A state-owned group of sanitary-ware works paints and glazes toilet seats and similar small pieces by hand, in booths full of solvent mist. The work is unhealthy, and the coat varies from one sprayer to the next. The group is tendering for an overhead six-axis spray-painting arm that hangs from its own frame over the work. It expects to call off 150 a year.

Pieces of about 450 × 400 mm come on racks 560 mm square, which stand on the floor and hold the work 1,100 mm up. The gun must get round all sides of a piece. The loading side stays open for the racks.

The arm works two shifts in solvent vapour and overspray. The booth counts as an explosive atmosphere under IEC 60079, and nothing may shed silicone. The drive cabinet stands outside. Air arrives at 6 bar and paint at 2 bar.

The works' own fitters will maintain the arm. Parts that wear must be catalogue sizes, and those changed regularly must come out with the arm still on its frame. This is a mid-priced machine: price weighs as much as performance, but a stopped line costs more than a dearer part. Bidders must show how each line below is met.

| Item | Target or limit |
|---|---|
| Payload, with gun and hoses | 6 kg |
| Reach, first axis to wrist centre | at least 1,200 mm |
| Speed, three main axes / three wrist axes | at least 130 / 200 °/s |
| Repeatability at the nozzle | within 1 mm |
| Width of the wrist | at most 180 mm |
| Mass of the arm, for hoisting | at most 160 kg |
| Clear width inside the frame | at least 1,500 mm |
| Floor space of the frame | at most 2.4 × 2.4 m |
| Motor supply | 220 V, 5.35 kW in all |
| Axis positions kept without power | 2 years |
| Tool face | ISO 9409-1-40-4-M6 |

**Design reasoning**

## What the booth asks for

Three load cases follow from the brief:

- **Stretched sideways:** the first axis may have to hold the whole arm's weight.
- **Stretched forwards:** the frame is pulled over toward the work.
- **Gun across the wrist:** the nozzle is 231 mm from the bend axis, so the payload gives 6 × 9.81 × 0.231 = 13.6 Nm.

Vapour rules out open motors and loose cables near the gun. Every motor therefore sits in a housing kept above booth pressure by purge air.

## Which way the waist points

- **Waist vertical, under the beams.** The waist carries no weight moment. But the shoulder lies 515 mm from the mounting face. Under beams at 1,700 mm it would be at 1,185, only 85 mm above the work. Keeping it near 1,817 takes posts about 630 mm longer, which sway more.
- **Waist horizontal, on a bracket above the beams.** The shoulder stays high on short posts. The price is a waist motor that lifts the arm.

I choose the second.

The links are 190 mm from waist to shoulder, 550 to the elbow, then 100 up and 600 along to the wrist. With the elbow at its 75° limit this reaches 1,347 mm, so the arm is still bent at 1,200.

## A frame that is pulled up at the back

I put the mass centre of arm and payload 0.7 m in front of the mounting face, an estimate. The two beams are 280 mm apart, so at rest the front one carries 146 × 9.81 × 0.75 / 0.28 = 3.8 kN down, and the rear one is pulled up by 2.4 kN. Hitting the shoulder's stop at full speed adds about 10 kN to each for a moment, an estimate. Both beams therefore end over posts, and all six feet are anchored. The loading side has posts but no crossbeam.

Welded frames warp. A faced plate, bolted to the bracket with a peelable shim at each bolt, gives the base a flat seat without machining the weldment.

## Keeping the joints hollow

A motor in line with each main reducer is simplest, but it blocks the centre, and the harness would hang outside in the overspray. I set the motors beside their axes, with toothed belts to hollow cycloidal reducers. The harness passes through guard tubes that are fixed to the links, 39 mm inside at waist and shoulder and 28 mm at the elbow.

## A wrist under 180 mm

A 200 W servo is 58 + 27 + 20 = 105 mm long, so two across the wrist take 210 mm. The three wrist motors go into the elbow instead. Concentric shafts bring bend and twist through the forearm.

Where to reduce the speed matters as much. The bend mitre gears have 0.08 mm of play at 25 mm radius. After the reducer, that is 0.08 / 25 × 231 = 0.74 mm at the nozzle. Ahead of an 80:1 reducer it is about 0.01 mm. So each wrist cheek holds a strain wave unit, and the shafts carry only about 1 Nm. One mitre pair, in the hub, must come after its reducer.

The wrist is 154 mm wide, or 160 over its screw heads.

## Torque, axis by axis

A 2 kW motor at 3,000 rpm gives 6.37 Nm. Times 119, less a quarter for losses, that is about 570 Nm.

| Axis | Static need, Nm | Drive, rated / peak | Reducer, rated / start-stop | Speed, °/s |
|---|---|---|---|---|
| Waist | about 535 (estimate) | 570 / 1,000 | 780 / 1,950 | 148 |
| Shoulder | about 375 (estimate) | 570 / 1,000 | 780 / 1,950 | 148 |
| Elbow | about 105 (estimate) | 220 / 500 | 268 / 670 | 148 |
| Roll | 13.6 | 30 / 75 | planetary 32:1, gears 64:30 | 222 |
| Bend | 6 × 9.81 × 0.221 + 3.9 = 16.9 | 25 / 45 | 29 / 56 | 222 |
| Twist | 6 × 9.81 × 0.067 = 3.9 | 12 / 18 | 21 / 44 | 360 |

The payload is taken at the nozzle. The bend drive also takes the twist's reaction, since both reducers stand on the forearm.

The main reducers' own bearings carry the first three joints. The forearm turns in two 6816 bearings 58 mm apart, which see less than 105 / 0.058 = 1.8 kN at rest. Its 102 × 3 tube has a section modulus of 22,400 mm³, so the elbow's full 500 Nm gives 22 MPa.

The waist turns 350°, which leaves no room for a fixed stop with buffers. A lug pushes a sliding dog into a buffer instead. Shoulder and elbow have a pin between two buffers.

## What each piece is made of

At 150 sets a year, die-casting tools for four large housings don't pay, and milling them from solid wastes most of the block. Sand casting round one core suits them. It asks for 1° of draft, 2 to 3 mm of stock on most milled faces and walls of 7 to 12 mm.

| Pieces | Material | Process |
|---|---|---|
| Portal, bracket, mounting plate | S235 | Sawn tube, cut plate, welded; mounting plate faced |
| Base, turret, upper arm, elbow frame, shoulder belt cover | A356 | Sand-cast, milled |
| Belt cases, wrist block, cheeks, covers, hub | 6061-T6 | Milled |
| Forearm spindle, tube and plate | S235 | Turned, sawn, milled; welded |
| Wrist shafts, motor plates, roll hub | C45 | Turned |
| Waist lug and dog | 42CrMo4 | Milled, hardened |
| Flush lids and hood | 5052-H32 | Laser-cut; hood rolled |
| Connector cap, plates that carry brackets | DC01 | Laser-cut; cap folded |
| Motor can | 1050-H14 | Spun |
| Tool flange | Stainless 420 | Turned |

Servos, reducers, gears, pulleys, belts, bearings, seals, gasket strip, gun and valves are bought.

Three kinds of wear part would be simplest made to drawing, but then the fitters couldn't order them from a catalogue:

- **Roll gears:** 30 and 64 teeth are stock sizes, on centres of 1.5 × 94 / 2 = 70.5 mm. They give 0.64 × 32 × 64 / 30, less a quarter, = 33 Nm, above the 30 rated. Stock gears often have more play than the 0.08 mm drawn here, so each pair must be picked for it. The large gear sits on a turned hub, which clamps the forearm bearings and is kept when the gear is changed.
- **Hollow pulleys:** they are 28 and 30 mm long, and a stock pulley for the 15 mm belt has a face of only 20.5. One for a 25 mm belt has 30.5, so they are turned from that.
- **Gaskets:** solvent-proof foam strip, cut to length and butted, with the cover screws through it. Only the connector cap's screws stand inside its strip.

## Cables inside, hoses outside

Motor and encoder cables twist inside the hollow joints, with saddles between joints and keyed plugs in turret and upper arm. Purge air follows the same path. It leaves at the elbow through a valve whose flow and pressure switches must both answer before the drives get power.

Paint and air hoses run outside in a tied loop, where a leak is seen and a hose is changed without opening the arm. Valves and air regulators are encapsulated.

## Building it and changing a belt

1. Weld and paint the frame, then shim and bolt on the mounting plate.
2. Build base and turret with the waist drive, then the shoulder drive and upper arm.
3. Build the wrist on the forearm, fit it in the elbow, then bolt the elbow to the arm.
4. Plug the harness and close the covers. Hoist the arm level on three M10 eye bolts onto two locating pins.

On the three main drives, the motor-side pulley's outer flange is screwed on after the belt. At waist and elbow, a channel under the reducer's pulley lets the belt out with every link still bolted.

## Check against the tender

| Target | Verdict |
|---|---|
| Payload 6 kg | Drives suffice on paper from shoulder to twist; not shown at the waist, with 570 Nm against an estimated 535: to be worked out from the parts' masses, second brakes included, then tested |
| Reach 1,200 mm | Met: 1,347 |
| Speed 130 / 200 °/s | Met: 148 / 222 at the slowest axes |
| Repeatability 1 mm | To be tested; roll and hub gears alone give about 0.55 mm of play, if the roll gears are picked for 0.08 mm; the play of roll gearbox and main reducers must first be added |
| Wrist 180 mm | Met: 160 |
| Arm 160 kg | Estimated at 140 without the second brakes; to be weighed with them |
| Clear width 1,500 mm | Met: 1,700 between the feet |
| Floor 2.4 × 2.4 m | Met: 2,100 × 2,075, or about 2,290 deep with the trailing cables |
| 220 V, 5.35 kW | Met: 2 × 2,000 + 750 + 3 × 200 W |
| Positions 2 years | Met by capacity with the present encoders: 19 Ah / 0.6 mA = 3.6 years; to be worked out again if the safe cell circuit takes others |
| Tool face | Met: four M6 on a 40 mm circle, 25 mm recess, 6 mm pin hole |
| Regular changes in place | Met for belts, though the bend belt comes out with the wrist motors; forearm and wrist seals need stripping down, which is still to be tried on the frame |
| Catalogue wear parts | Met for belts, bearings, shaft seals, gears, pulleys and gasket strip; gears and pulleys are catalogue ones, bored or turned to order |
| Gun round all sides | To be tested on the works' pieces |
| Loading side open | Met: no crossbeam there |
| No silicone | None in seals and gaskets; cables, greases and flange sealant to be confirmed |
| IEC 60079 | Not met until the backup cell's circuit is intrinsically safe and the three plugs on the connector cap, now plain IP65, are an explosion-protected type; then to be tested and certified |
| Two shifts | Not shown: lives of reducers, belts and twisting cables to be worked out from the spray cycle |
| Price | Not costed; to be worked out for 150 a year before the bid |

Trade-offs, of which the first and last stay open:

- The waist has about 6% in hand on continuous torque, before the second brakes' weight. This is the cost of the horizontal waist. If it comes out above 570 Nm, the belt must gear down, for which 148 °/s against 130 leaves some room.
- With all wrist axes at full speed, the twist motor reaches 4,887 rpm for about a second. It is rated at 3,000 and allowed 5,000.
- The frame and the outside hoses cut the usable travel of waist, roll and twist. How far must be worked out, and set as limits in the controller, before release.

Two dangers I don't accept:

- Each main brake holds its link through a belt. The link must hang or be slung before a belt comes off, and a broken belt lets it drop. Waist, shoulder and elbow each need a second, spring-applied brake on the reducer's input, clear of the belt's way out, and a sensor there that closes it when the belt fails. Room for them must be made at waist and elbow, within the 20 kg in hand on the arm, and the waist's torque worked out again with their weight.
- The backup cell stays live when the purge is off, which the certifier must accept. The cell and the encoder circuits it feeds must be made intrinsically safe to IEC 60079-11, which may take other encoders.

I haven't yet put these brakes, the safe cell circuit or the explosion-protected plugs into the model that follows. All three must be in before its release.

design.py (build123d, millimetres) builds the pieces and their assembly, and ends with product, the parts list, where each made piece names the folder of its shop programs. Its other words: bodies: what moves as one, the first standing still; joins: how the copies of a body hold; joints: a tree, each at 0 in the pose drawn; loops: pins that close a linkage; couples: gears, screws, belts and cables; cables: drawn only; order: each copy with the way it comes from, and how far; show: about six seconds of the product at work; stands: false if it is held, hung or bolted down; mounted: what a wall, door or bench holds; yearly: how many are made in a year; spec: the ratings, loads, sizes and flows of such a product; drives: what moves each axis; tools: tool points with their payload. Part 1 of 6:

FILE: design.py
"""Overhead six-axis spray-painting arm on its portal."""

from collections import defaultdict, namedtuple
from contextlib import contextmanager
from functools import cache
from math import acos, asin, atan, atan2, cos, degrees, hypot, pi, radians, sin, sqrt, tan

from build123d import *


X, Y, Z = Vector(1, 0, 0), Vector(0, 1, 0), Vector(0, 0, 1)

# ---- Axes: each link has its own frame, with X forward, Y along the shoulder and Z along the waist
MOUNT = (35, 280, 2007)  # middle of the mounting face
SHOULDER_OUT, SHOULDER_UP = 190, 515
ARM_LENGTH = 550
ELBOW_RISE, FOREARM_LENGTH = 100, 600
FLANGE_OUT = 98
POSE = {"J1": 6.7, "J2": -8.4, "J3": 53.3, "J4": 30, "J5": -70, "J6": 60}
LIMITS = {"J1": (-175, 175), "J2": (-80, 95), "J3": (-75, 60), "J4": (-200, 200), "J5": (-130, 130), "J6": (-360, 360)}

# ---- Portal and bracket
TUBE, TUBE_WALL, TUBE_CORNER = 100, 4, 8
SPAN = 1800
HEADROOM = 1700
POST_ROWS = (-1545, 50, 330)
FOOT, FOOT_THICK, ANCHOR_PITCH = 200, 12, 150
PAD_LENGTH, PAD_DEPTH, PAD_THICK = 830, 550, 15
UPRIGHT_WIDTH, UPRIGHT_HEIGHT, UPRIGHT_THICK = 532, 400, 20
MOUNT_PLATE, MOUNT_PLATE_PITCH, MOUNT_SHIM = (360, 380), (290, 240), (17, 50, 1)
MOUNT_PLATE_STOCK, MOUNT_PLATE_SKIM, MOUNT_PLATE_ISLAND, MOUNT_PLATE_CLAMP_PITCH = 25, 1.5, 170, 140
GUSSET_THICK, GUSSET_HEIGHT, GUSSET_TOP = 12, 355, (285, 385)
EDGE_BREAK = 0.25  # cut metal that is too large to tumble is dressed by hand before painting
BEAM_TOP = HEADROOM + TUBE
PAD_TOP = BEAM_TOP + PAD_THICK

# ---- Castings
DRAFT, STOCK, SPOT_FACE, ROOT = 1, 3, 2, 4
EYE, EYE_THREAD, EYE_SEAT, EYE_BOSS, EYE_CHAMFER = 10, 18, 26, 32, 1  # lifting points for eye bolts DIN 580 M10, 230 kg each
TURRET_EYES_AT, ARM_EYE_AT = (-130, 25), 420  # the arm's centre of mass lies between the three

# ---- Base
PLATE, PLATE_THICK, BOLT_PITCH = 380, 22, (290, 330)
LOCATOR_HEAD, LOCATOR_SHANK, LOCATOR_OUT = 10, 8, 10
BASE_RADIUS, BASE_HEIGHT, BASE_REAR = 120, 278, -246
FLARE_RADIUS, FLARE_HEIGHT = 148, 80
BASE_WALL, BASE_DECK, BASE_REAR_WALL, BASE_SILL = 9, 22, 12, 20
BASE_COVER, BASE_COVER_LAND, BASE_COVER_DEPTH = (146, -204, 30), 15, 7.5
WINDOW_WIDTH, WINDOW_LOW, WINDOW_HIGH = 184, 84, 240
CAP_WIDTH, CAP_DEPTH, CAP_POST, CAP_SHEET, CAP_MIDDLE = 238, 236, 105, 1.5, 159
CAP_STUDS, CAP_FLANGE, CAP_FLANGE_THICK, CAP_FOAM, CAP_FOAM_GAP = (204, 202), 10, 2, 6, 4
CAP_EARTH_AT, BASE_EARTHS_AT, BASE_EARTH_ROW = (70, 90), (-70, -30, 50), 62
HOOD_PITCH, HOOD_ROW, HOOD_SCREWS, HOOD_CUTOUT = 67, 5, (42, 92), (48, 74)  # heavy-duty plug, housing size A32
BOARD, BOARD_HOLES, BOARD_ROW, BOARD_LIFT = (150, 56, 1.6), (140, 46), -82, 8
ENCODER_SOCKETS, HARNESS_SOCKET, BATTERY_SOCKET = [(22 * k - 55, 14) for k in range(6)], (0, -18), (-45, -18)
BATTERY_ROW, BATTERY_SCREWS = 85, 88
GASKET, GASKET_GAP, GASKET_WIDTH = 2, 1.3, 10  # all flat gaskets are foam strip; the screws pass through it, but for the connector cap's, which stand inside
FOAM, FOAM_GAP, WIDE_LID, TURRET_STRIP = 3, 2, 3, 20  # the two wide lids lie on foam, which follows them between their screws
WAIST_CASE_HEIGHT, WAIST_CASE_TAIL = 40, 78
WAIST_POCKET, WAIST_SLOT, WAIST_POCKET_DEPTH = 136, 98, 27
WAIST_BOLT_CIRCLE, WAIST_BOLT_ANGLES, WAIST_DOWEL_AT = 176, (-136, -103, -70, 70, 103, 136), (5, 90)
WAIST_SPLIT, WAIST_COVER_DEPTH, WAIST_COVER_SCREWS_AT = -105, 30, ((-115, 83), (-141, 77))  # the case's tail is a cover
WAIST_CHANNEL, WAIST_CHANNEL_DEPTH, DECK_HOLE = (120, 90, 30, -12), 11, 50  # the belt's way under the reducer's pulley
HATCH, HATCH_OPENING, HATCH_CIRCLE, HATCH_AT = 92, 58, 76, -170
LID = 2  # sheet of the flush lids
PRY, PRY_DEPTH = 8, 4  # a pocket under a flush lid's rim takes a blade
MARK, MARK_DEPTH = 3, 3  # each axis has a pair of gauge holes, which stand in line at its zero

# ---- Drives, all
Servo = namedtuple("Servo", "frame flange stator brake encoder spigot circle bolt shaft reach leads")
SERVO_100 = Servo(100, 12, 128, 40, 33, 95, 115, 8, 19, 35, -Z)  # 2 kW
SERVO_80 = Servo(80, 8, 76, 30, 22, 70, 90, 6, 19, 35, Z)  # 750 W
SERVO_60 = Servo(60, 7, 58, 27, 20, 50, 70, 4, 14, 30, X)  # 200 W
Cyclo = namedtuple("Cyclo", "carrier carrier_circle carrier_bolt carrier_bolts case flange flange_circle flange_bolt flange_bolts flange_from flange_to length shaft bore shaft_circle shaft_bolt")
CYCLO_30 = Cyclo(150, 115, 10, (8, 22.5), 160, 200, 182, 8, (12, 15), 46, 62, 76, 65, 46, 56, 4)  # bolts: how many, and the first one's angle
CYCLO_15 = Cyclo(104, 88, 8, (6, 0), 112, 140, 126, 6, (16, 0), 36, 50, 62, 46, 34, 40, 3)
PILOT, INPUT_PROUD, INPUT_SPIGOT, INPUT_SPIGOT_LENGTH, INPUT_KEY = 3, 4, 58, 20, (8, 14, 5)
INPUT_KEY_SEAT = 3
GEARBOX, GEARBOX_LENGTH, GEARBOX_SPIGOT, GEARBOX_CIRCLE, GEARBOX_SHAFT, GEARBOX_REACH, GEARBOX_RATIO = 60, 90, 40, 52, 14, 30, 32
WAVE_BODY, WAVE_LENGTH, WAVE_FLANGE, WAVE_FLANGE_THICK, WAVE_CIRCLE = 63, 30, 79, 7, 71  # strain wave unit, size 17
WAVE_OUTPUT, WAVE_BOSS, WAVE_OUTPUT_CIRCLE, WAVE_SHAFT, WAVE_FLAT, WAVE_REACH = 42, 16, 27, 8, 0.5, 10
BEND_RATIO, TWIST_RATIO = 80, 50
Profile = namedtuple("Profile", "pitch back pitch_line groove depth")
BELT_5M, BELT_3M = Profile(5, 1.7, 0.57, 3.2, 2.2), Profile(3, 1.2, 0.38, 1.9, 1.3)  # curvilinear profiles
BELT_WIDTH, BEND_BELT_WIDTH, WRIST_BELT_WIDTH = 15, 9, 6
MAIN_TEETH, MAIN_CENTRES, MAIN_PULLEY_LENGTH, PULLEY_SINK = 48, 150, 30, 4.5  # belt 540-5M
ELBOW_TEETH, ELBOW_CENTRES, ELBOW_PULLEY_LENGTH = 36, 142.5, 28  # belt 475-5M, over its tensioner
BEND_TEETH, BEND_CENTRES = 30, 75  # belt 300-5M
WRIST_TEETH, CROSS_CENTRES = 32, 70  # belt 240-3M, over its tensioner
Tensioner = namedtuple("Tensioner", "at roller axle low high bolt throw")
ELBOW_TENSIONER, ELBOW_TENSIONER_SET = Tensioner((-96, 23.5), 35, 15, 12, 29, 6, 0), 6  # it slides so far each way
WRIST_TENSIONER = Tensioner((-44.5, 14.5), 19, 12, 12.5, 19.5, 4, 2)
ROLL_MODULE, ROLL_TEETH, ROLL_FACE = 1.5, (30, 64), 16  # stock sizes
BACKLASH = 0.04  # off each tooth of the roll gears
PULLEY_FACE, PULLEY_GAP, ELBOW_PULLEY_GAP = BELT_WIDTH + 2, 6, 12
PULLEY_FLANGE, PULLEY_FLANGE_CIRCLE = 1.5, 38
MOTOR_PLATE, MOTOR_PLATE_THICK, MOTOR_PLATE_CIRCLE, MOTOR_PLATE_THREADS, MOTOR_OPENING = 140, 10, 122, (36, 120), 105
BELT_SET = 1.5  # a motor slides so far each way to tighten its belt
JACK_POST, JACK_POST_HEIGHT, JACK_POST_HOLE, JACK_POST_SPIGOT, JACK_SCREW, JACK_SCREW_AT = 14, 16, 6 + 2 * BELT_SET, 7.5, 6, 9
JAW_COUPLING, JAW_HUB, JAW_GAP = 30, 11, 13  # backlash-free jaw coupling, size 14
GUARD_MAIN, GUARD_ELBOW = (42, 1.5), (30, 1)
GUARD_BUSH, GUARD_STRAP_SCREWS, GUARD_STRAP_THICK, GUARD_SEAT = (30.2, 34, 8), 127, 4, 16
GLUE_PLAY, PILOT_PLAY, LOOSE, SLIP, PRESS, TIGHT, SHRINK = 0.1, 0.1, 0.15, 0.03, 0.02, 0.03, 0.06
JOINT_RECESS, JOINT_DEPTH, JOINT_GAP = 220, 57, 2
WAIST_PIN, ELBOW_CASE_PIN, WRIST_PIN = (10, 24, 12), (6, 20, 10), (5, 12, 6)  # a dowel and a diamond pin each: diameter, length, depth pressed in

# ---- End stops, all. Shoulder and elbow: a pin meets a buffer at either end of a block on the reducer's flange
# The buffers take an overrun at full speed, stretch and load without going solid. A buffer is its width and height, then its arc
Stop = namedtuple("Stop", "axis reducer radius outer height web screws pin pin_length pin_out buffer buffer_arc stud")
SHOULDER_STOP = Stop("J2", CYCLO_30, 96, 108, 39, 30, (-45, -15, 15, 45), 20, 70, 28, (24, 28), 30, 4)
ELBOW_STOP = Stop("J3", CYCLO_15, 63.5, 70, 29, 18, (-45, 0, 45), 12, 55, 28, (12, 24), 38, 4)
OVERRUN, STOP_BOSS = 2, 36
# Waist: a lug on the reducer's flange pushes a dog along a track in the belt case, into a buffer. Angles are to each side of the middle
TRACK, TRACK_NECK, TRACK_DEPTH, TRACK_PLAY, TRACK_CORNER = (76, 112), (82, 107), 30, 0.3, 6
LUG_FOOT, LUG_WEB, LUG_NECK, DOG_FOOT, DOG_NECK, DOG_STROKE, TONGUE, TONGUE_LAP = 52, 20, 8, 22, 5, 14, 2.3, 7
TRACK_BUFFER, TRACK_BUFFER_WIDTH, TRACK_BUFFER_HEIGHT = 38, 27, 25

# ---- Turret
DRUM_RADIUS, DRUM_LEFT, DRUM_RIGHT, DRUM_REAR, DRUM_CORNER = 130, -250, 66, -245, 60
RING_RADIUS, RING_END = 125, 133
DRUM_WALL, DRUM_END_WALL, DRUM_PAD = 7, 11, 24
WAIST_PILOT_DEPTH, THROAT, THROAT_CORED = 16, 74, 66
DRUM_FLAT, TOP_LID_FROM, TOP_LID_TO = 124, -192, -10
TOP_OPENING = (-170, -32, -222, 38)
TOP_SCREWS_X, TOP_SCREWS_Y = (-182, -19), (-200, -95, 10)
TOP_END_SCREWS_X, TOP_END_SCREWS_Y = (-128, -73), (-232, 48)
BRIDGE_DUCT, BRIDGE_HALF, BRIDGE_END, BRIDGE_UNDER, BRIDGE_TOP, BRIDGE_SEAT, BRIDGE_MOUTH = (-79, -40), 33, 30, 24.5, 31.5, 5.5, 3
SHAFT_SEAT_DEPTH, SHOULDER_SHAFT_THREAD, CABLE_SLOT_AT, CABLE_SLOT = 17, 10, -61, (28, 44)
SIDE_COVER_FROM, SIDE_COVER_TO, SIDE_COVER_WIDTH, SIDE_COVER_CORNER, SIDE_COVER_DEPTH = -228, 58, 156, 45, 64
SIDE_COVER_WALL, SIDE_COVER_RIM, SIDE_COVER_FLANGE = 4.5, 14, 6

# ---- Upper arm
ARM_IN, ARM_OUT = 135, 226
SHOULDER_RADIUS, ELBOW_RADIUS, ARM_WIDTHS = 111, 84, (156, 142)
ARM_WALL, SHOULDER_FLOOR, SHOULDER_OPENING, ELBOW_CHAMBER, ELBOW_LEDGE = 7, 155, 140, 142, 12
SHOULDER_LID, SHOULDER_LID_CIRCLE = 166, 153
ELBOW_LID_CIRCLE, ELBOW_LID_TURN = 154, 12
SERVICE_WIDTH, SERVICE_LENGTH, SERVICE_AT, SERVICE_SCREWS = 106, 166, 302, (90, 150)
SERVICE_OPENING = (70, 130)
COVER_SHEET = 4
SADDLE_RISE, SHORT_SADDLE_RISE, SADDLE_FOOT = 53, 19, 32
BASE_SADDLES_AT, TURRET_SADDLE_AT, ARM_SADDLES_AT, ELBOW_SADDLE_AT = (-90, 90), -68, (230, 385), -35
JUNCTION, JUNCTION_FOOT, JUNCTION_PITCH, JUNCTION_PLUG, JUNCTION_DEPTH, TURRET_JUNCTION_AT = (60, 18, 46), (48, 3), 14, (12, 28), 10, -143
ARM_EARTH_AT, ARM_EARTH_SEAT = (-33, 14), (16, 50)

# ---- Elbow
FRAME_HALF, FRAME_REAR, FRAME_FRONT, FRAME_BOTTOM = 89, -225, 158, -92
FRAME_CHIN, FRAME_HEEL, FRAME_REAR_CORNER, FRAME_HEEL_CORNER = 25, 62, 70, 50
FRAME_WALL, FRAME_RIGHT_WALL, FRAME_FRONT_IN, FRAME_RIM, PILLAR_SEAT = 7, 12, 146, 106, 143
FRAME_SWEEP, FRAME_RIB, FRAME_RIB_FROM, FRAME_RIB_TAPER = 32, 8, 100, 48  # each side wall sweeps up into the front wall as a rib under the hood
COLLAR, COLLAR_END, COLLAR_CAP, COLLAR_CIRCLE = 118, 226, 8, 109
HOOD_SHEET, HOOD_SKIRT, HOOD_SCREWS_X, HOOD_SCREWS_Z = 1.5, 91, (-190, -115, -40, 113), 97
HOOD_GAP, HOOD_LEDGE, HOOD_SEAL, HOOD_SEALS_AT = 4, 2, (8, 6), (FRAME_REAR + 2.5, FRAME_FRONT - 11)
CAN, CAN_LENGTH, CAN_SHEET, CAN_FLANGE, CAN_CIRCLE, CAN_CORNER = 120, 121, 1.5, 148, 137, 4
MOTOR_RECESS, MOTOR_RECESS_DEPTH, MOTOR_PAD, LEAD_HOLE, LEAD_HOLE_AT = 115, 11, 22, 20, 47
ELBOW_CASE_RADIUS, ELBOW_CASE_TAIL, ELBOW_CASE_OUT = 90, 56, 133
ELBOW_POCKET, ELBOW_SLOT, ELBOW_POCKET_DEPTH = 108, 76, 31
ELBOW_BOLT_CIRCLE, ELBOW_BOLT_SINK, ELBOW_BOLT_ANGLES = 154, 9, (-140, -85, -30, 30, 85, 140)
ELBOW_CHANNEL, ELBOW_CHANNEL_DEPTH = (108, 72, 30, -16), 4  # the belt's way under the reducer's pulley
BELT_LID_FROM, BELT_LID_THICK = -90, 3
BELT_LID_LAND, BELT_LID_SCREWS_AT = 12, ((-100, 59), (-142, 48), (-179, 30))
ROLL_BEARINGS, ROLL_PRELOAD = (150, 208), 0.15  # the inner rings stand so much closer than the outer ones
SPINDLE_SHIM, COLLAR_SHIM = (80.1, 86), (94, 99.9)
DRIVE_PLATE_AT, DRIVE_PLATE_THICK, ROLL_STEP, TWIST_SPACER, DRIVE_ANGLE = 84, 8, 22, 45, 30
PILLARS, PILLAR, PILLAR_SPIGOT, PILLAR_THREAD = ((-49, 49), (49, 49), (-66, -20), (64, -26)), 18, 12, 15
ROLL_GEARS_AT, BEND_PULLEY_AT, BEND_PULLEY_FACE, WHEEL_CIRCLE = 120, 98, 13, 62
DRIVE_PLATE_FOOT, TWIST_SPACER_BORE = -100, 34
NUT_PLATE_THICK, NUT_PLATE_HOLE, BEND_JACK_AT = 4, 32, (-40, -18)
GEAR_GUARD_RADII, GEAR_GUARD_HOLES, GEAR_GUARD_WALL, GEAR_GUARD_FLOOR, GEAR_GUARD_HEIGHT, GEAR_GUARD_CHIN = (53.5, 31.5), (48, 28), 4, 2.5, 26, (-78, 12)
BELT_WINDOW, BELT_WINDOW_AT, PICK_UP_HOLE, VENT_THREAD = 20, (-120, 27), 9, 10

# ---- Forearm and wrist; the wrist is measured from the bend axis
FOREARM, FOREARM_WALL, FOREARM_FROM = 102, 3, 247
WRIST_HALF, WRIST_RADIUS, WRIST_ROOT, WRIST_PLATE, WRIST_PLATE_ROUND = 77, 43, -123, 8, 124
FOREARM_SPIGOT, WRIST_SPIGOT = FOREARM - 2 * FOREARM_WALL - 0.3, 4
BLOCK_HALF, CHEEK_OUT, COVER_WALL = 29, 52, 3
COVER_RELIEF, COVER_RELIEF_DEPTH = 66, 1
GREASE_PORTS_AT, GREASE_THREAD, GREASE_PORT_DEPTH = -102, 8, 23
CHAMBER, CHAMBER_BACK, BLOCK_NOSE, BLOCK_SHOULDER = 55, 35, 63, -78
CHEEK_SCREWS, CHEEK_DOWEL = ((-114, 33), (-82, 35)), (-98, 35)
COVER_SCREWS_X, COVER_SCREWS_Z = (-105, -90, -62, -38), 38.5
ROOT_SCREWS, ROOT_DOWELS = (9, 35), 21
MIDDLE_TUBE, MIDDLE_BORE, MIDDLE_SEAT, SHAFT = 28, 16, 25, 12
SHAFT_BODY, SHAFT_RING, SNAP_RING, GROUND = 14, (12.1, 14, 3), (18.5, 22, 1), 0.05
SEAL_LAND, SEAL_LAND_SKIN = 10, 0.6  # under the fast lip seals the shafts are induction-hardened and plunge-ground, Ra 0.4
Mitre = namedtuple("Mitre", "module teeth face bore hub web back key backlash")
MITRE_DRIVER = Mitre(2, 25, 9, MIDDLE_SEAT, 33, 20.5, 44, 5, 0.04)
MITRE_CROSS = Mitre(2, 25, 9, 15, 25, 20.5, 33.1, 5, 0.04)
MITRE_SMALL = Mitre(1.5, 20, 6, SHAFT, 22, 12, 21.5, 4, 0.04)
MITRE_HUB = Mitre(2, 20, 9, 15, 25, 13, 26, 5, 0.025)  # the only wrist gears behind a reducer
SHIM, SUPPORT_RING, CROSS_END, END_THREAD = 0.5, 1.5, 69, 10
HUB_RADIUS, HUB_HALF, HUB_NOSE_HALF = 30, 25, 21
HUB_END, HUB_WALL, HUB_BORE, HUB_ROOM, HUB_ROOM_AT, HUB_PLUG = 33, 10.5, 46, 44, (6, 24), 8
NOSE_CAP, NOSE_SCREWS = 6, (34, 33)
STEM, STEM_BOSS, TOOL_FLANGE_THICK = 22, (30, 3), 8
TOOL_FLANGE, TOOL_CIRCLE, TOOL_CENTRE, TOOL_CENTRE_DEPTH, TOOL_PIN = 50, 40, 25, 6, 6  # ISO 9409-1-40-4-M6: rim h8, recess and pin hole H7
GUN_FOOT, GUN_FOOT_THICK, LEG_WIDTH, LEG_THICK, LEG_LENGTH, LEG_PIVOT, LEG_SCREWS = 44, 16, 22, 10, 120, 109, 10
GUN_PIN, GUN_PIN_CIRCLE, GUN_PIN_ANGLES = 4, 18, (40, 220)
LEG_GROOVE, FOOT_PIN, LEG_PIN = LEG_WIDTH + PILOT_PLAY, (TOOL_PIN, 16, 9), (GUN_PIN, 16, LEG_THICK)
GUN_TILT, GUN_DROP, NOZZLE_OUT = 20, 36, 58

# ---- Harness: each use has a lane in the bundle for its power cable and one for its signal cable
POWER, BIG_POWER, SIGNAL, EARTH, LANE = 6.5, 8, 5, 3, 7.2  # robot cable for 360 degrees of twist a metre
LANES = {"J2": ((0, -15), (-15, 0)), "J3": ((0, LANE), (LANE, LANE)), "J4": ((LANE, 0), (LANE, -LANE)), "J5": ((0, -LANE), (-LANE, -LANE)), "J6": ((-LANE, 0), (-LANE, LANE)), "purge": (None, (0, 0)), "earth": ((-10.5, -4), None)}

# ---- Paint supply
BOX_LEFT, BOX_FRONT, BOX_DEPTH, BOX_HEIGHT, BOX_POST, BOX_SHEET = 735, 10, 330, 385, 175, 1.5
VALVES, SPARE_HOLES, VALVE_SCREWS = ((66, 280), (86, 163)), (108, 130), 58
BOX_GLAND, BOX_GROMMET, BOX_AIR_AT = (145, 50), (110, 320), (40, 70)
PAINT_PITCH, PAINT_DROP = 48, 24
BOX_FEET_AT = (40, 130)
AIR_REGULATOR, AIR_REGULATORS_AT, AIR_REGULATOR_SCREWS, BOX_EARTH_AT = (40, 80, 50), ((57, 101, 145), 280), 60, (30, 213)
TERMINAL_BOX, TERMINAL_BOX_AT, TERMINAL_BOX_SCREWS = (125, 80, 57), (215, 60), (113, 52)
REGULATOR, REGULATOR_AT, REGULATOR_LIFT, BRACKET_SHEET, BRACKET_WIDTH = 55, 250, 32, 3, 40
HOSE_BRACKET_AT, HOSE_BRACKET_TURN, HOSE_BRACKET_HEEL, HOSE_CLIP_AT = (24, 36), 30, 15, (88, -30)
HOSE_TIE_AT, HOSE_TIE_TURN, GUIDE_WIDTH, GUIDE_SHEET = 310, 10, 50, 2
HOSE, PILOT_HOSE, CLIP_BORE, CLIP_SHEET, CLIP_OFFSET = 8, 6, 26, 1, 20
SEAT_AT, SEAT_LENGTH, SEAT_WIDTH, SEAT_THICK = (118, -345, 1096), 440, 400, 18
RACK_TOP, RACK, RACK_BAR = 925, 560, 25

# ---- Standard parts
PITCH = {3: 0.5, 4: 0.7, 5: 0.8, 6: 1, 8: 1.25, 10: 1.5, 16: 2}
CLEARANCE = {3: 3.4, 4: 4.5, 5: 5.5, 6: 6.6, 8: 9, 10: 11, 16: 17.5}
CAP_HEADS = {3: (5.5, 2.5), 4: (7, 3), 5: (8.5, 4), 6: (10, 5), 8: (13, 6), 10: (16, 8)}  # ISO 4762: head, key
BUTTON_HEADS = {3: (5.7, 1.65, 2), 4: (7.6, 2.2, 2.5), 5: (9.5, 2.75, 3), 6: (10.5, 3.3, 4)}  # ISO 7380: head, height, key
HEX_HEADS = {6: (10, 4), 16: (24, 10)}  # ISO 4017: across flats, height
COUNTERBORE = {3: 6.5, 4: 8, 5: 9.5, 6: 11, 8: 15}
WASHERS = {4: (4.3, 12, 1.6), 5: (5.5, 18, 2), 6: (6.4, 17, 3), 10: (10.5, 20, 2), 16: (17, 30, 3)}  # DIN 7349, DIN 440, DIN 7349, then ISO 7089
TOOTHED_WASHER, COUNTERSUNK_HEAD = (4.3, 8, 0.5), 6.72  # DIN 6798 A M4; ISO 10642 M3
BEARINGS = {"6801": (12, 21, 5), "3202": (15, 35, 15.9), "6904": (20, 37, 9), "6805": (25, 37, 7), "6905": (25, 42, 9), "6808": (40, 52, 7), "6813": (65, 85, 10), "6816": (80, 100, 10)}
SEALS = {"roll": (85, 95, 7), "bend": (60, 68, 4), "twist": (22, 28, 4), "cross": (25, 35, 4), "tube": (28, 35, 4)}
KEYWAYS = {4: (2.5, 1.8), 5: (3, 2.3), 6: (3.5, 2.8)}  # DIN 6885: depth in the shaft, in the hub
KEYS = {12: 4, 14: 5, 15: 5, 19: 6, 20: 6, 25: 5}  # by shaft; the hollow 25 has wall for a 5 only, and its hubs are ordered with that keyway
NUTS = {4: (7, 3.2), 5: (8, 4.7), 14: (21, 7), 20: (30, 10)}  # across flats, height

# ---- Sizes that follow
WAIST_CASE_TOP = BASE_HEIGHT + WAIST_CASE_HEIGHT
SKIRT_BOTTOM = WAIST_CASE_TOP + JOINT_GAP - SHOULDER_UP
SKIRT_TOP = SKIRT_BOTTOM + JOINT_DEPTH + 27
ARM_MIDDLE = (ARM_IN + ARM_OUT) / 2
ELBOW_SEAT = ELBOW_CASE_OUT - PILOT + CYCLO_15.flange_to
ROLL_CENTRES = ROLL_MODULE * sum(ROLL_TEETH) / 2
APEX = FOREARM_LENGTH - CROSS_CENTRES
FOREARM_TO = FOREARM_LENGTH + WRIST_ROOT - WRIST_PLATE
HUB_BEARING_AT = MITRE_HUB.back + SHIM
NOSE = HUB_BEARING_AT + BEARINGS["3202"][2]
CROSS_BEARING_AT = CHEEK_OUT - SUPPORT_RING - BEARINGS["3202"][2]
WAVE_END = HUB_END + WAVE_LENGTH
WRIST_PULLEY_AT, WRIST_PULLEY_FACE = WAVE_END + 1.5, WRIST_BELT_WIDTH + 1.5
INNER_SHAFT_FROM = DRIVE_PLATE_AT - TWIST_SPACER + SERVO_60.reach + JAW_GAP
SHAFT_BEARING_AT = APEX - MITRE_SMALL.back - SHIM - SHAFT_RING[2] - BEARINGS["6801"][2]
MOUNT_PLATE_THICK = MOUNT_PLATE_STOCK - MOUNT_PLATE_SKIM
UPRIGHT_FRONT = -MOUNT_PLATE_THICK - MOUNT_SHIM[2]
HARNESS_AT = ARM_IN + ARM_WALL + SADDLE_RISE
CAP_HEIGHT = CAP_POST + CAP_SHEET - CAP_FLANGE_THICK - CAP_FOAM_GAP
CAP_TOP = BASE_REAR - CAP_POST - CAP_SHEET
BOX_WIDTH = BOX_POST + BOX_SHEET


# ======== Features ========


def facing(way, x=0, y=0, z=0, turn=0):
    """A place at x, y, z whose own Z points that way."""
    return Plane((x, y, z), x_dir=Y if abs(way.X) > 0.5 else X, z_dir=way).location * Rot(0, 0, turn)


def around(on, circle, angles):
    return [on * Rot(0, 0, angle) * Pos(circle / 2, 0, 0) for angle in angles]


def ring(on, circle, count, first=0):
    return around(on, circle, [first + 360 * k / count for k in range(count)])


def corners(on, length, width):
    return [on * Pos(i * length / 2, j * width / 2, 0) for i in (-1, 1) for j in (-1, 1)]


def up(place, height):
    return place * Pos(0, 0, height)


def sunk(places, depth):
    return [place * Pos(0, 0, -depth) for place in places]


def flipped(places, depth):
    """The same holes, seen from the far side of a wall of that thickness."""
    return [place * Pos(0, 0, -depth) * Rot(180, 0, 0) for place in places]


def polygon(points):
    return Face(Wire.make_polygon(points))


def spun(points):
    return Solid.revolve(polygon([(r, 0, z) for r, z in points]), 360, Axis.Z)


def placed(solid, places, mode):
    add([solid.moved(place) for place in (places if isinstance(places, list) else [places])], mode=mode)


def turned(outside, inside=(), start=0, edge=0.5, on=Location(), mode=Mode.ADD):
    """A round body: outside and inside list (diameter, where it ends) from start on. Its edges are chamfered."""

    def stairs(steps):
        return [point for (d, end), begin in zip(steps, [start, *(e for _, e in steps)]) for point in (Vector(d / 2, begin), Vector(d / 2, end))]

    loop, points = stairs(outside) + stairs(inside or [(0, outside[-1][1])])[::-1], []
    for before, at, after in zip(loop[-1:] + loop, loop, loop[1:] + loop[:1]):
        back, ahead = before - at, after - at
        size = min(edge, 0.4 * back.length, 0.4 * ahead.length)
        points += [at + back.normalized() * size, at + ahead.normalized() * size] if edge and at.X > 0 and ahead.cross(back).Z > 0 else [at]
    placed(spun([(p.X, p.Y) for p in points]), on, mode)


def bored(on, steps, edge=0.5):
    """A stepped bore: (diameter, depth) from the face down, each step with its lead-in."""
    points, top = [(0, 0)], 0
    for d, depth in steps:
        points += [(d / 2 + edge, -top), (d / 2, -top - edge), (d / 2, -depth)] if edge else [(d / 2, -top), (d / 2, -depth)]
        top = depth
    placed(spun([*points, (0, -top)]), on, Mode.SUBTRACT)


def drilled(places, d, depth, point=False):
    placed(spun([(0, 0), (d / 2, 0), (d / 2, -depth), (0, -depth - point * d / 2 * tan(radians(20)))]), places, Mode.SUBTRACT)


def cleared(places, size, depth, head=0):
    """Clearance holes for that screw, with a counterbore as deep as head."""
    drilled(places, CLEARANCE[size], depth)
    if head:
        drilled(places, COUNTERBORE[size], head)


def tapped(places, size, depth):
    """Blind threads, with the core hole running on below them."""
    core, end = (size - PITCH[size]) / 2, depth + 2.5 * PITCH[size]
    placed(spun([(0, 0), (size / 2, 0), (size / 2, -depth), (core, -depth), (core, -end), (0, -end - core * tan(radians(20)))]), places, Mode.SUBTRACT)


def dowelled(places, d, depth):
    """Blind reamed holes."""
    pilot = round(d) / 2 - 0.1
    placed(spun([(0, 0), (d / 2, 0), (d / 2, -depth), (pilot, -depth), (pilot, -depth - 1), (0, -depth - 1 - pilot * tan(radians(20)))]), places, Mode.SUBTRACT)


def block(xs, ys, zs, mode=Mode.ADD, on=Location()):
    placed(Solid.make_box(abs(xs[1] - xs[0]), abs(ys[1] - ys[0]), abs(zs[1] - zs[0]), Plane((min(xs), min(ys), min(zs)))), on, mode)


def oblong(length, width, corner, x=0, y=0):
    with BuildSketch() as sketch:
        with Locations((x, y)):
            RectangleRounded(length, width, corner)
    return sketch.sketch.face()


def disc(d, x=0, y=0):
    return Face(Wire.make_circle(d / 2, Plane((x, y, 0))))


def teardrop(head, tail, centres):
    """Two arcs of those radii joined by their tangents; the tail lies toward -X."""
    lean = asin((head - tail) / centres)
    across = [Vector(-sin(lean), side * cos(lean)) for side in (1, -1)]
    a, b, c, d = across[0] * head, across[1] * head, across[1] * tail - X * centres, across[0] * tail - X * centres
    return Face(Wire([Edge.make_three_point_arc(a, X * head, b), Edge.make_line(b, c), Edge.make_three_point_arc(c, X * -(centres + tail), d), Edge.make_line(d, a)]))


def wrapped(wheels):
    """The outline round those wheels, each (x, y, radius), taken anticlockwise; a negative radius presses in from outside."""
    spans, edges = [], []
    for (x, y, r), (x1, y1, r1) in zip(wheels, wheels[1:] + wheels[:1]):
        out = atan2(y1 - y, x1 - x) - acos((r - r1) / hypot(x1 - x, y1 - y))
        spans.append((Vector(x, y) + polar(r, out), Vector(x1, y1) + polar(r1, out)))
    for (start, end), (after, _) in zip(spans, spans[1:] + spans[:1]):
        edges += [Edge.make_line(start, end)] + ([Edge.make_tangent_arc(end, end - start, after)] if (after - end).length > 0.001 else [])
    return Face(Wire(edges))


def sector(inner, outer, half, corner=0):
    """Part of a ring, half degrees to each side of +X."""
    low, high = ([polar(radius, radians(k * half)) for k in (-1, 0, 1)] for radius in (inner, outer))
    face = Face(Wire([Edge.make_three_point_arc(*high), Edge.make_line(high[2], low[2]), Edge.make_three_point_arc(*low[::-1]), Edge.make_line(low[0], high[0])]))
    return face.fillet_2d(corner, face.vertices()) if corner else face


def rounded(points):
    """An outline through (x, y, corner radius)."""
    face = polygon([(x, y, 0) for x, y, _ in points])
    for x, y, radius in points:
        if radius:
            face = face.fillet_2d(radius, [min(face.vertices(), key=lambda v: hypot(v.X - x, v.Y - y))])
    return face


def prism(face, on, low, high, mode=Mode.ADD):
    placed(Solid.extrude(face.moved(Pos(0, 0, low)), Z * (high - low)), on, mode)


def across(face, low, high, mode=Mode.ADD):
    """An outline in X and Z, drawn out along Y."""
    prism(face, facing(-Y), -high, -low, mode)


def drafted(face, parting, low, high, corner=0):
    """An outline in X and Z, drawn out along Y to both sides of the parting, with draft; corner rounds its ends."""
    with BuildPart() as part:
        section = face.moved(facing(-Y, y=parting))
        extrude(section, parting - low, dir=-Y, taper=DRAFT)
        extrude(section, high - parting, dir=Y, taper=DRAFT)
        if corner:
            ends = part.edges().group_by(Axis.Y)
            fillet(ends[0] + ends[-1], corner)
    return part.part


def keyway(on, bore, key, low, high):
    block((0, bore / 2 + KEYWAYS[key][1]), (-key / 2, key / 2), (low, high), Mode.SUBTRACT, on)


def key_shape(width, length):
    with BuildSketch() as sketch:
        SlotOverall(length, width)
    return sketch.sketch.face()


def key_place(d, key, at):
    """Where a key lies in a shaft along Z: on the floor of its seat, toward +X."""
    return Plane((d / 2 - KEYWAYS[key][0], 0, at), x_dir=Z, z_dir=X).location


def key_seat(d, key, length, at):
    prism(key_shape(key, length), key_place(d, key, at), 0, 2 * key, Mode.SUBTRACT)


def involute(q, radius, teeth, backlash):
    """Half the angle that a tooth of 20 degrees takes at radius q."""
    pressure = radians(20)
    there = acos(min(1, radius * cos(pressure) / q))
    return pi / 2 / teeth - backlash / 2 / radius + tan(pressure) - pressure - tan(there) + there


def polar(radius, angle):
    return Vector(radius * cos(angle), radius * sin(angle))


def spur_teeth(module, teeth, low, high):
    """Cuts the gaps of a spur gear; a tooth stands on +X."""
    radius = module * teeth / 2
    flanks = [[polar(q, pi / teeth + side * (pi / teeth - involute(q, radius, teeth, BACKLASH))) for q in (radius - 1.25 * module, radius, radius + 1.1 * module)] for side in (-1, 1)]
    outside = polar(radius + 2 * module, pi / teeth)
    gap = Wire([*(Edge.make_three_point_arc(*flank) for flank in flanks), Edge.make_line(flanks[0][0], flanks[1][0]), *(Edge.make_line(flank[2], outside) for flank in flanks)])
    prism(Face(gap), [Rot(0, 0, 360 * k / teeth) for k in range(teeth)], low, high, Mode.SUBTRACT)


def pulley_diameter(teeth, profile=BELT_5M):
    return teeth * profile.pitch / pi - 2 * profile.pitch_line


def belt_grooves(teeth, low, high, profile=BELT_5M):
    floor, width = pulley_diameter(teeth, profile) / 2 - profile.depth, profile.groove
    prism(key_shape(width, 2 * width).moved(Pos(floor + width, 0)), [Rot(0, 0, 360 * k / teeth) for k in range(teeth)], low, high, Mode.SUBTRACT)


def marked(places):
    """The gauge holes by which an axis is set to zero."""
    drilled(sunk(places, -1), MARK, MARK_DEPTH + 1)


def eye_bosses(places):
    """Taken from a casting's room."""
    placed(spun([(0, 0), (EYE_BOSS / 2 + 3, 0), (EYE_BOSS / 2 - 3, -EYE_THREAD), (0, -EYE_THREAD)]), places, Mode.SUBTRACT)


def eye_threads(places):
    drilled(sunk(places, -2 * SPOT_FACE), EYE_SEAT, 2 * SPOT_FACE)
    drilled(places, EYE, EYE_THREAD)


def eye_rims(places):
    """Chamfers the seats' mouths, all round on a drafted wall."""
    low, high = SPOT_FACE - EYE_CHAMFER, 2 * SPOT_FACE
    placed(spun([(0, low), (EYE_SEAT / 2, low), (EYE_SEAT / 2 + high - low, high), (0, high)]), places, Mode.SUBTRACT)


def dressed(part, axis=Axis.Z):
    """Breaks the cut edges at both ends along that axis, but for those of small holes."""
    ends = part.faces().sort_by(axis)
    chamfer([edge for face in (ends[0], ends[-1]) for wire in face.wires() if wire.length > 40 for edge in wire.edges()], EDGE_BREAK)


def leaning(height):
    return height * tan(radians(DRAFT))


def folded_tray(length, width, height, sheet):
    """A tray with four walls, bent to a radius of one thickness; the long walls lap the short ones."""
    bend, relief = 2 * sheet, 0.5
    for span, run, plane in ((width, length, Plane.YZ), (length, width, Plane.XZ)):
        with BuildSketch(plane) as section:
            with Locations((0, height)):
                RectangleRounded(span, 2 * height, bend)
                RectangleRounded(span - 2 * sheet, 2 * height - 2 * sheet, sheet, mode=Mode.SUBTRACT)
                Rectangle(span, height, align=(Align.CENTER, Align.MIN), mode=Mode.SUBTRACT)
        extrude(section.sketch, run / 2 - bend, both=True)
    for side in (-1, 1):
        block((-length / 2, length / 2), (side * width / 2, side * (width / 2 - sheet)), (bend + relief, height))
        block((side * length / 2, side * (length / 2 - sheet)), (-width / 2 + sheet + 0.3, width / 2 - sheet - 0.3), (bend + relief, height))


def dressed_tray(part, sheet):
    """Breaks a tray's rim and the ends of its walls."""
    ends = [edge for edge in part.edges().filter_by(Axis.Z) if edge.length > 10 * sheet]
    chamfer(part.edges().group_by(Axis.Z)[-1] + ends, EDGE_BREAK)


def folded_strip(points, sheet, width):
    """A strip bent along those points of its middle line, in X and Z."""
    with BuildSketch(Plane.XZ) as section:
        with BuildLine():
            FilletPolyline(*points, radius=1.5 * sheet)
            offset(amount=sheet / 2, side=Side.BOTH, kind=Kind.INTERSECTION)
        make_face()
        for end, before in ((points[0], points[1]), (points[-1], points[-2])):
            out = (Vector(end) - Vector(before)).normalized()
            with Locations(Vector(end) + out * sheet):
                Rectangle(2 * sheet, 2 * sheet, rotation=degrees(atan2(out.Y, out.X)), mode=Mode.SUBTRACT)
    extrude(section.sketch, width / 2, both=True)


# ======== Hole patterns, each in the frame of its link ========

TOP = facing(Z)
MOUNT_BOLTS = corners(facing(Z, z=PLATE_THICK - SPOT_FACE), *BOLT_PITCH)
MOUNT_DOWELS = [facing(Z, x, y) for x, y in ((BOLT_PITCH[1] / 2, 100), (-100, -BOLT_PITCH[1] / 2))]
UPRIGHT_BOLTS = corners(facing(-Z, z=UPRIGHT_FRONT - UPRIGHT_THICK), *MOUNT_PLATE_PITCH)
WAIST_MOTOR = facing(Z, -MAIN_CENTRES, 0, BASE_HEIGHT)
WAIST_MOTOR_BOLTS = [facing(-Z, i * MOTOR_PLATE_THREADS[0] / 2 - MAIN_CENTRES, j * MOTOR_PLATE_THREADS[1] / 2, BASE_HEIGHT - BASE_DECK + 3, 90 * j) for i in (-1, 1) for j in (-1, 1)]
WAIST_BOLTS = around(facing(-Z, z=BASE_HEIGHT), WAIST_BOLT_CIRCLE, WAIST_BOLT_ANGLES)
WAIST_DOWELS = [facing(Z, WAIST_DOWEL_AT[0], side * WAIST_DOWEL_AT[1], BASE_HEIGHT) for side in (-1, 1)]
WAIST_COVER_SCREWS = [facing(Z, x, side * y, BASE_HEIGHT) for x, y in WAIST_COVER_SCREWS_AT for side in (-1, 1)]
WAIST_JACKS = [WAIST_MOTOR * Pos(0, side * MOTOR_PLATE_CIRCLE / 2) for side in (-1, 1)]
JACK_THREAD = facing(-X, -JACK_POST / 2, 0, JACK_SCREW_AT)
PULLEY_FLANGE_SCREWS = ring(TOP, PULLEY_FLANGE_CIRCLE, 3, 30)
WAIST_REDUCER = facing(-Z, z=WAIST_CASE_TOP - PILOT)
TRACK_FACE = facing(-Z, z=BASE_HEIGHT)
BASE_COVER_PLACE = facing(-Z, z=BASE_COVER_DEPTH)
BASE_COVER_LINE = BASE_COVER[0] - BASE_COVER_LAND / 2
BASE_COVER_SCREWS = around(TOP, 2 * BASE_COVER_LINE, range(-90, 91, 36)) + [Pos(x, side * y) for x, y in ((-80, BASE_COVER_LINE), (-160, BASE_COVER_LINE), (BASE_COVER[1] + 7, 105), (BASE_COVER[1] + 7, 35)) for side in (-1, 1)]
BASE_SADDLES = [facing(Z, BASE_SADDLES_AT[0], side * BASE_SADDLES_AT[1], BASE_COVER_DEPTH - FOAM_GAP, 90) for side in (-1, 1)]
HATCH_PLACE = facing(Z, HATCH_AT, 0, WAIST_CASE_TOP)
HATCH_SCREWS = ring(TOP, HATCH_CIRCLE, 3, 180)
CAP_PLACE = facing(X, CAP_TOP, 0, CAP_MIDDLE)
CAP_SCREWS = corners(facing(-Z), *CAP_STUDS)
HOODS = [facing(-Z, k * HOOD_PITCH, HOOD_ROW) for k in (-1, 0, 1)]
BOARD_POSTS = corners(facing(Z, 0, BOARD_ROW), *BOARD_HOLES)
BATTERY_HOLES = [facing(-Z, side * BATTERY_SCREWS / 2, BATTERY_ROW) for side in (-1, 1)]
PURGE_PLACE = facing(-Y, 80, -CAP_DEPTH / 2, 45)
CAP_EARTH = facing(Z, *CAP_EARTH_AT, CAP_SHEET)
BASE_EARTHS = [facing(-X, BASE_REAR, y, BASE_EARTH_ROW, -90) for y in BASE_EARTHS_AT]

SKIRT_FACE = facing(-Z, -SHOULDER_OUT, 0, SKIRT_BOTTOM)
RING_FACE = facing(Y, y=RING_END)
SHOULDER_REDUCER = facing(Y, y=ARM_IN + PILOT)
SHOULDER_MOTOR = facing(-Y, -MAIN_CENTRES, DRUM_LEFT)
SHOULDER_MOTOR_BOLTS = ring(SHOULDER_MOTOR, MOTOR_PLATE_CIRCLE, 4)
TOP_SCREWS = [facing(Z, x, y, DRUM_FLAT) for xs, ys in ((TOP_SCREWS_X, TOP_SCREWS_Y), (TOP_END_SCREWS_X, TOP_END_SCREWS_Y)) for x in xs for y in ys]
SHOULDER_CLOCK = 90 + sum(LIMITS["J2"]) / 2  # the stop block stands opposite the middle of the arm's swing
TURRET_SADDLE, TURRET_JUNCTION = (Pos(CABLE_SLOT_AT, y, DRUM_WALL - DRUM_RADIUS - leaning(y)) * Rot(-DRAFT, 0, 0) for y in (TURRET_SADDLE_AT, TURRET_JUNCTION_AT))
JUNCTION_SCREWS = [Pos(0, side * (JUNCTION_FOOT[0] / 2 - 6)) for side in (-1, 1)]
TURRET_EYES = [facing(-X, round(DRUM_REAR + leaning(abs(y)) + SPOT_FACE), y) for y in TURRET_EYES_AT]
BRIDGE_PLACE = facing(-Y, y=DRUM_LEFT)
BRIDGE_SCREWS = corners(Pos(CABLE_SLOT_AT, 0), 22, 55)
SIDE_COVER_PLACE = facing(-Y, (SIDE_COVER_FROM + SIDE_COVER_TO) / 2, DRUM_LEFT)
SIDE_COVER_SCREWS = [facing(Z, x, side * (SIDE_COVER_WIDTH + SIDE_COVER_RIM + 2) / 2) for x in (-95, 0, 95) for side in (-1, 1)]

SHOULDER_PIN = facing(-Y, 0, ARM_IN, SHOULDER_STOP.radius)
SHOULDER_BOLTS = ring(facing(Y, y=SHOULDER_FLOOR), CYCLO_30.carrier_circle, *CYCLO_30.carrier_bolts)
ARM_SADDLES = [facing(Y, 0, ARM_IN + ARM_WALL, z) for z in ARM_SADDLES_AT]
ARM_JUNCTION = facing(Y, 0, ARM_IN + ARM_WALL, SERVICE_AT, 180)
ARM_EARTH = facing(Y, ARM_EARTH_AT[0], SHOULDER_FLOOR, ARM_EARTH_AT[1], 90)
ARM_EYE = facing(-X, -ARM_WIDTHS[1] / 2, ARM_MIDDLE, ARM_EYE_AT)
GUARD_STRAP_SEAT = facing(Y, 0, ELBOW_SEAT + ELBOW_LEDGE, ARM_LENGTH)
GUARD_STRAP_HOLES = ring(TOP, GUARD_STRAP_SCREWS, 2)
SHOULDER_LID_PLACE = facing(Y, y=ARM_OUT - LID)
SHOULDER_LID_SCREWS = ring(TOP, SHOULDER_LID_CIRCLE, 4, 45)
ELBOW_LEDGE_BOLTS = ring(facing(Y, 0, ELBOW_SEAT + ELBOW_LEDGE, ARM_LENGTH), CYCLO_15.flange_circle, *CYCLO_15.flange_bolts)[1::2]
ELBOW_LID_PLACE = facing(Y, 0, ARM_OUT, ARM_LENGTH)
ELBOW_LID_SCREWS = ring(TOP, ELBOW_LID_CIRCLE, 6, 30 - ELBOW_LID_TURN)
ELBOW_LID_BRACKET = Pos(HOSE_BRACKET_AT[0], -HOSE_BRACKET_AT[1], COVER_SHEET) * Rot(0, 0, HOSE_BRACKET_TURN)
SERVICE_PLACE = facing(Y, 0, ARM_OUT, SERVICE_AT)
SERVICE_HOLES = [Pos(i * SERVICE_SCREWS[0] / 2, j * SERVICE_SCREWS[1] / 2) for i in (-1, 1) for j in (-1, 0, 1)]
SERVICE_BRACKET = Pos(0, SERVICE_AT - REGULATOR_AT, COVER_SHEET) * Rot(0, 0, -90)
REGULATOR_FOOT_SCREWS = [Pos(58, side * 11) for side in (-1, 1)]
REGULATOR_SCREWS = [facing(-Z, 0, side * 11, REGULATOR_LIFT - BRACKET_SHEET) for side in (-1, 1)]
HOSE_BRACKET_SCREWS = [Pos(x, 0) for x in (0, 14)]
HOSE_BRACKET_CLIP = facing(X, BRACKET_SHEET / 2 - HOSE_BRACKET_HEEL, 0, 17)
SHOULDER_CLIP = facing(Y, HOSE_CLIP_AT[0], ARM_OUT, HOSE_CLIP_AT[1], 90)

ELBOW_REDUCER = facing(Y, y=ELBOW_CASE_OUT - PILOT)
ELBOW_MOTOR = facing(Y, -ELBOW_CENTRES, -FRAME_HALF + MOTOR_RECESS_DEPTH, 0, 90)
ELBOW_BOLTS = around(facing(Y, y=FRAME_HALF), ELBOW_BOLT_CIRCLE, ELBOW_BOLT_ANGLES)
ELBOW_DOWELS = [facing(Y, x, FRAME_HALF) for x in (ELBOW_BOLT_CIRCLE / 2, -ELBOW_CENTRES - 47)]
BELT_LID_PLACE = facing(Y, y=ELBOW_CASE_OUT - BELT_LID_THICK)

BELT_LID_SCREWS = [Pos(x, side * y) for x, y in BELT_LID_SCREWS_AT for side in (-1, 1)]
CAN_PLACE = facing(-Y, -ELBOW_CENTRES, -FRAME_HALF)
CAN_SCREWS = ring(TOP, CAN_CIRCLE, 4, 45)
HOOD_SCREWS_AT = [facing(Y * side, x, side * FRAME_HALF, HOOD_SCREWS_Z) for x in HOOD_SCREWS_X for side in (-1, 1)]
PURGE_VENT = facing(-X, FRAME_REAR, 0, LEAD_HOLE_AT)
ELBOW_PIN = around(facing(Y, y=ELBOW_CASE_OUT), 2 * ELBOW_STOP.radius, [-sum(LIMITS["J3"]) / 2])[0]
ELBOW_ROLLER = facing(Y, ELBOW_TENSIONER.at[0], FRAME_HALF, ELBOW_TENSIONER.at[1])
ELBOW_SADDLE = facing(-Y, 0, FRAME_HALF - FRAME_RIGHT_WALL, ELBOW_SADDLE_AT)
COLLAR_FACE = facing(X, COLLAR_END, 0, ELBOW_RISE)
COLLAR_SCREWS = ring(TOP, COLLAR_CIRCLE, 6, 30)
PILLAR_FACES = [facing(X, PILLAR_SEAT, y, ELBOW_RISE + z) for y, z in PILLARS]
ROLL_DRIVE = polar(ROLL_CENTRES, radians(-90 + DRIVE_ANGLE))
BEND_DRIVE = polar(BEND_CENTRES, radians(-90 - DRIVE_ANGLE))
GEARBOX_SCREWS = ring(TOP, GEARBOX_CIRCLE, 4, 45)
SMALL_MOTOR_SCREWS = ring(TOP, SERVO_60.circle, 4, 45)
SPACER_WINDOWS = [facing(Y, -11, SERVO_60.frame / 2, SERVO_60.reach + z) for z in (-JAW_HUB / 2, JAW_GAP / 2)]  # over the clamp screw of the motor's hub, and over the jaws
BEND_JACK = facing(-Z, *BEND_JACK_AT, 0, 90)
NIPPLE_PLACE = facing(Y, 0, GEAR_GUARD_RADII[0] + GEAR_GUARD_WALL, GEAR_GUARD_HEIGHT / 2 + 1)

ROOT_BOLTS = corners(facing(X, WRIST_ROOT), 2 * ROOT_SCREWS[0], 2 * ROOT_SCREWS[1])
ROOT_PINS = [facing(-X, WRIST_ROOT, side * ROOT_DOWELS, side * ROOT_DOWELS) for side in (-1, 1)]
GREASE_PORTS = [facing(Z * side, GREASE_PORTS_AT, 0, side * WRIST_RADIUS) for side in (-1, 1)]
NOSE_PLUG = facing(X, BLOCK_NOSE / 2 - CROSS_CENTRES)
CHEEK_BOLTS = [Pos(x, side * z) for x, z in CHEEK_SCREWS for side in (-1, 1)]
CHEEK_PINS = [Pos(CHEEK_DOWEL[0], side * CHEEK_DOWEL[1]) for side in (-1, 1)]
COVER_BOLTS = [Pos(x, side * COVER_SCREWS_Z) for x in COVER_SCREWS_X for side in (-1, 1)]
WAVE_BOLTS = ring(TOP, WAVE_CIRCLE, 6, 30)
WAVE_OUTPUT_BOLTS = ring(facing(-Z, z=HUB_END), WAVE_OUTPUT_CIRCLE, 6)
WRIST_ROLLER = Pos(*WRIST_TENSIONER.at, CHEEK_OUT)
WRIST_ROLLER_SCREW = WRIST_ROLLER * Pos(-WRIST_TENSIONER.throw, 0)
HUB_PLUG_PLACE = facing(-X, -HUB_RADIUS)
NOSE_BOLTS = corners(TOP, *NOSE_SCREWS)
TOOL_BOLTS = ring(TOP, TOOL_CIRCLE, 4, 45)
TOOL_PIN_PLACE = Pos(-TOOL_CIRCLE / 2, 0)
LEG_BOLTS = [Pos(GUN_FOOT_THICK / 2, side * LEG_SCREWS / 2) for side in (-1, 1)]
LEG_PINS = around(Pos(LEG_PIVOT, 0), GUN_PIN_CIRCLE, GUN_PIN_ANGLES)

MARKS = {  # the gauge holes, in the frame of the piece that bears them
    "Waist belt case": facing(Y, 0, BASE_RADIUS - 1, WAIST_CASE_TOP - 6),
    "Turret skirt": facing(Y, -SHOULDER_OUT, BASE_RADIUS, SKIRT_BOTTOM + 6),
    "Turret ring": facing(X, RING_RADIUS - 1, RING_END - 6),
    "Arm shoulder": facing(X, SHOULDER_RADIUS - 0.5, ARM_IN + 6),
    "Arm elbow": facing(Z, 0, ARM_IN + 6, ARM_LENGTH + ELBOW_RADIUS - 0.5),
    "Elbow belt case": facing(Z, 0, ELBOW_CASE_OUT - 6, ELBOW_CASE_RADIUS),
    "Collar cap": facing(X, COLLAR / 2, 0, COLLAR_CAP / 2),
    "Forearm spindle": facing(X, FOREARM / 2, 0, FOREARM_FROM - 7),
    "Wrist cheek": facing(X, WRIST_RADIUS, 0, BLOCK_HALF + 10),
    "Nose cap": facing(X, HUB_HALF, 0, NOSE_CAP / 2),
    "Tool flange": facing(X, STEM / 2, 0, NOSE + NOSE_CAP + 7),
}

BOX_PLACE = facing(X, BOX_LEFT, BOX_FRONT + BOX_DEPTH / 2, BEAM_TOP + BOX_HEIGHT / 2)
BOX_STUDS = corners(facing(-Z), BOX_DEPTH - 24, BOX_HEIGHT - 24)
TERMINALS = facing(X, BOX_LEFT + BOX_SHEET, TERMINAL_BOX_AT[0], BEAM_TOP + TERMINAL_BOX_AT[1])
TERMINAL_BOX_HOLES = corners(facing(-Z), *TERMINAL_BOX_SCREWS)
BOX_FEET = [facing(Z, BOX_LEFT + x, y, BEAM_TOP) for x in BOX_FEET_AT for y in (POST_ROWS[1] + TUBE / 4, POST_ROWS[2] - TUBE / 4)]
BEAM_HOLES = [facing(Y, side * TUBE / 4, TUBE / 2, SPAN / 2 + BOX_LEFT + x) for x in BOX_FEET_AT for side in (-1, 1)]


def box_front(x, height):
    return facing(-Y, BOX_LEFT + x, BOX_FRONT, BEAM_TOP + height)


def box_rear(x, height):
    """On the inside of that wall."""
    return facing(-Y, BOX_LEFT + x, BOX_FRONT + BOX_DEPTH - BOX_SHEET, BEAM_TOP + height)


def on_cyclo(c, which):
    """A reducer's bolt circles, in its own frame: the carrier's face is Z = 0 and the body lies below."""
    return {
        "carrier": ring(TOP, c.carrier_circle, *c.carrier_bolts),
        "flange": ring(Pos(0, 0, -c.flange_from), c.flange_circle, *c.flange_bolts),
        "shaft": ring(Pos(0, 0, INPUT_PROUD), c.shaft_circle, 4, 45),
    }[which]


def within(frame, places):
    return [frame * place for place in places]


# ======== Portal and bracket ========


def square_tube(length):
    with BuildSketch() as section:
        RectangleRounded(TUBE, TUBE, TUBE_CORNER)
        RectangleRounded(TUBE - 2 * TUBE_WALL, TUBE - 2 * TUBE_WALL, TUBE_CORNER - TUBE_WALL, mode=Mode.SUBTRACT)
    extrude(section.sketch, length)


@cache
def make_post():
    with BuildPart() as part:
        square_tube(HEADROOM - FOOT_THICK)
        dressed(part)
    return part.part


@cache
def make_rail():
    with BuildPart() as part:
        square_tube(POST_ROWS[-1] - POST_ROWS[0] + TUBE)
        dressed(part)
    return part.part


@cache
def make_beam():
    """Lies along Z with its top toward +Y; the threads take the valve box."""
    with BuildPart() as part:
        square_tube(SPAN)
        dressed(part)
        drilled(BEAM_HOLES, 4, TUBE_WALL)
    return part.part


@cache
def make_foot():
    with BuildPart() as part:
        with BuildSketch():
            RectangleRounded(FOOT, FOOT, 15)
            Circle(20, mode=Mode.SUBTRACT)
            with GridLocations(ANCHOR_PITCH, ANCHOR_PITCH, 2, 2):
                Circle(7, mode=Mode.SUBTRACT)
        extrude(amount=FOOT_THICK)
        dressed(part)
    return part.part


@cache
def make_bracket_pad():
    with BuildPart() as part:
        with BuildSketch():
            RectangleRounded(PAD_LENGTH, PAD_DEPTH, 10)
        extrude(amount=PAD_THICK)
        dressed(part)
    return part.part


@cache
def make_bracket_upright():
    """In the base's frame. Nothing on it is machined: the mounting plate is bolted to it."""
    with BuildPart() as part:
        low = MOUNT[2] - PAD_TOP
        block((low - UPRIGHT_HEIGHT, low), (-UPRIGHT_WIDTH / 2, UPRIGHT_WIDTH / 2), (UPRIGHT_FRONT - UPRIGHT_THICK, UPRIGHT_FRONT))
        dressed(part)
        cleared(UPRIGHT_BOLTS, 16, UPRIGHT_THICK)
    return part.part


MOUNT_PLATE_THREADS = corners(TOP, *BOLT_PITCH) + corners(TOP, *MOUNT_PLATE_PITCH)
MOUNT_PLATE_CLAMPS = corners(up(TOP, MOUNT_PLATE_SKIM), MOUNT_PLATE_CLAMP_PITCH, MOUNT_PLATE_CLAMP_PITCH)


@cache
def make_mounting_plate():
    """The base's seat, faced all round an island by which it is clamped. A shim at each of its bolts takes up the welded upright's warp."""
    with BuildPart() as part:
        prism(oblong(*MOUNT_PLATE, 12), TOP, -MOUNT_PLATE_THICK, 0)
        dressed(part)
        half = MOUNT_PLATE_ISLAND / 2
        block((-half, half), (-half, half), (0, MOUNT_PLATE_SKIM))
        cleared(MOUNT_PLATE_CLAMPS, 6, MOUNT_PLATE_STOCK)
        drilled(MOUNT_PLATE_THREADS, 16, MOUNT_PLATE_THICK)
        drilled(MOUNT_DOWELS, LOCATOR_SHANK - TIGHT, MOUNT_PLATE_THICK)
    return part.part


@cache
def make_bracket_gusset():
    with BuildPart() as part:
        with BuildSketch():
            Polygon((0, 0), (PAD_DEPTH, 0), (PAD_DEPTH, 12), (GUSSET_TOP[1], GUSSET_HEIGHT), (GUSSET_TOP[0], GUSSET_HEIGHT), (0, 12), align=None)
        extrude(amount=GUSSET_THICK)
        dressed(part)
    return part.part


# ======== Base ========


def base_body(profile, rear):
    """That half section, swept round the front of the waist axis and straight on to the rear."""
    with BuildPart() as part:
        half = rounded(profile).moved(facing(X))
        revolve(half, Axis((0, 0, 0), -Z), 180)
        extrude([half, half.mirror(Plane.XZ)], -rear, dir=-X)
    return part.part
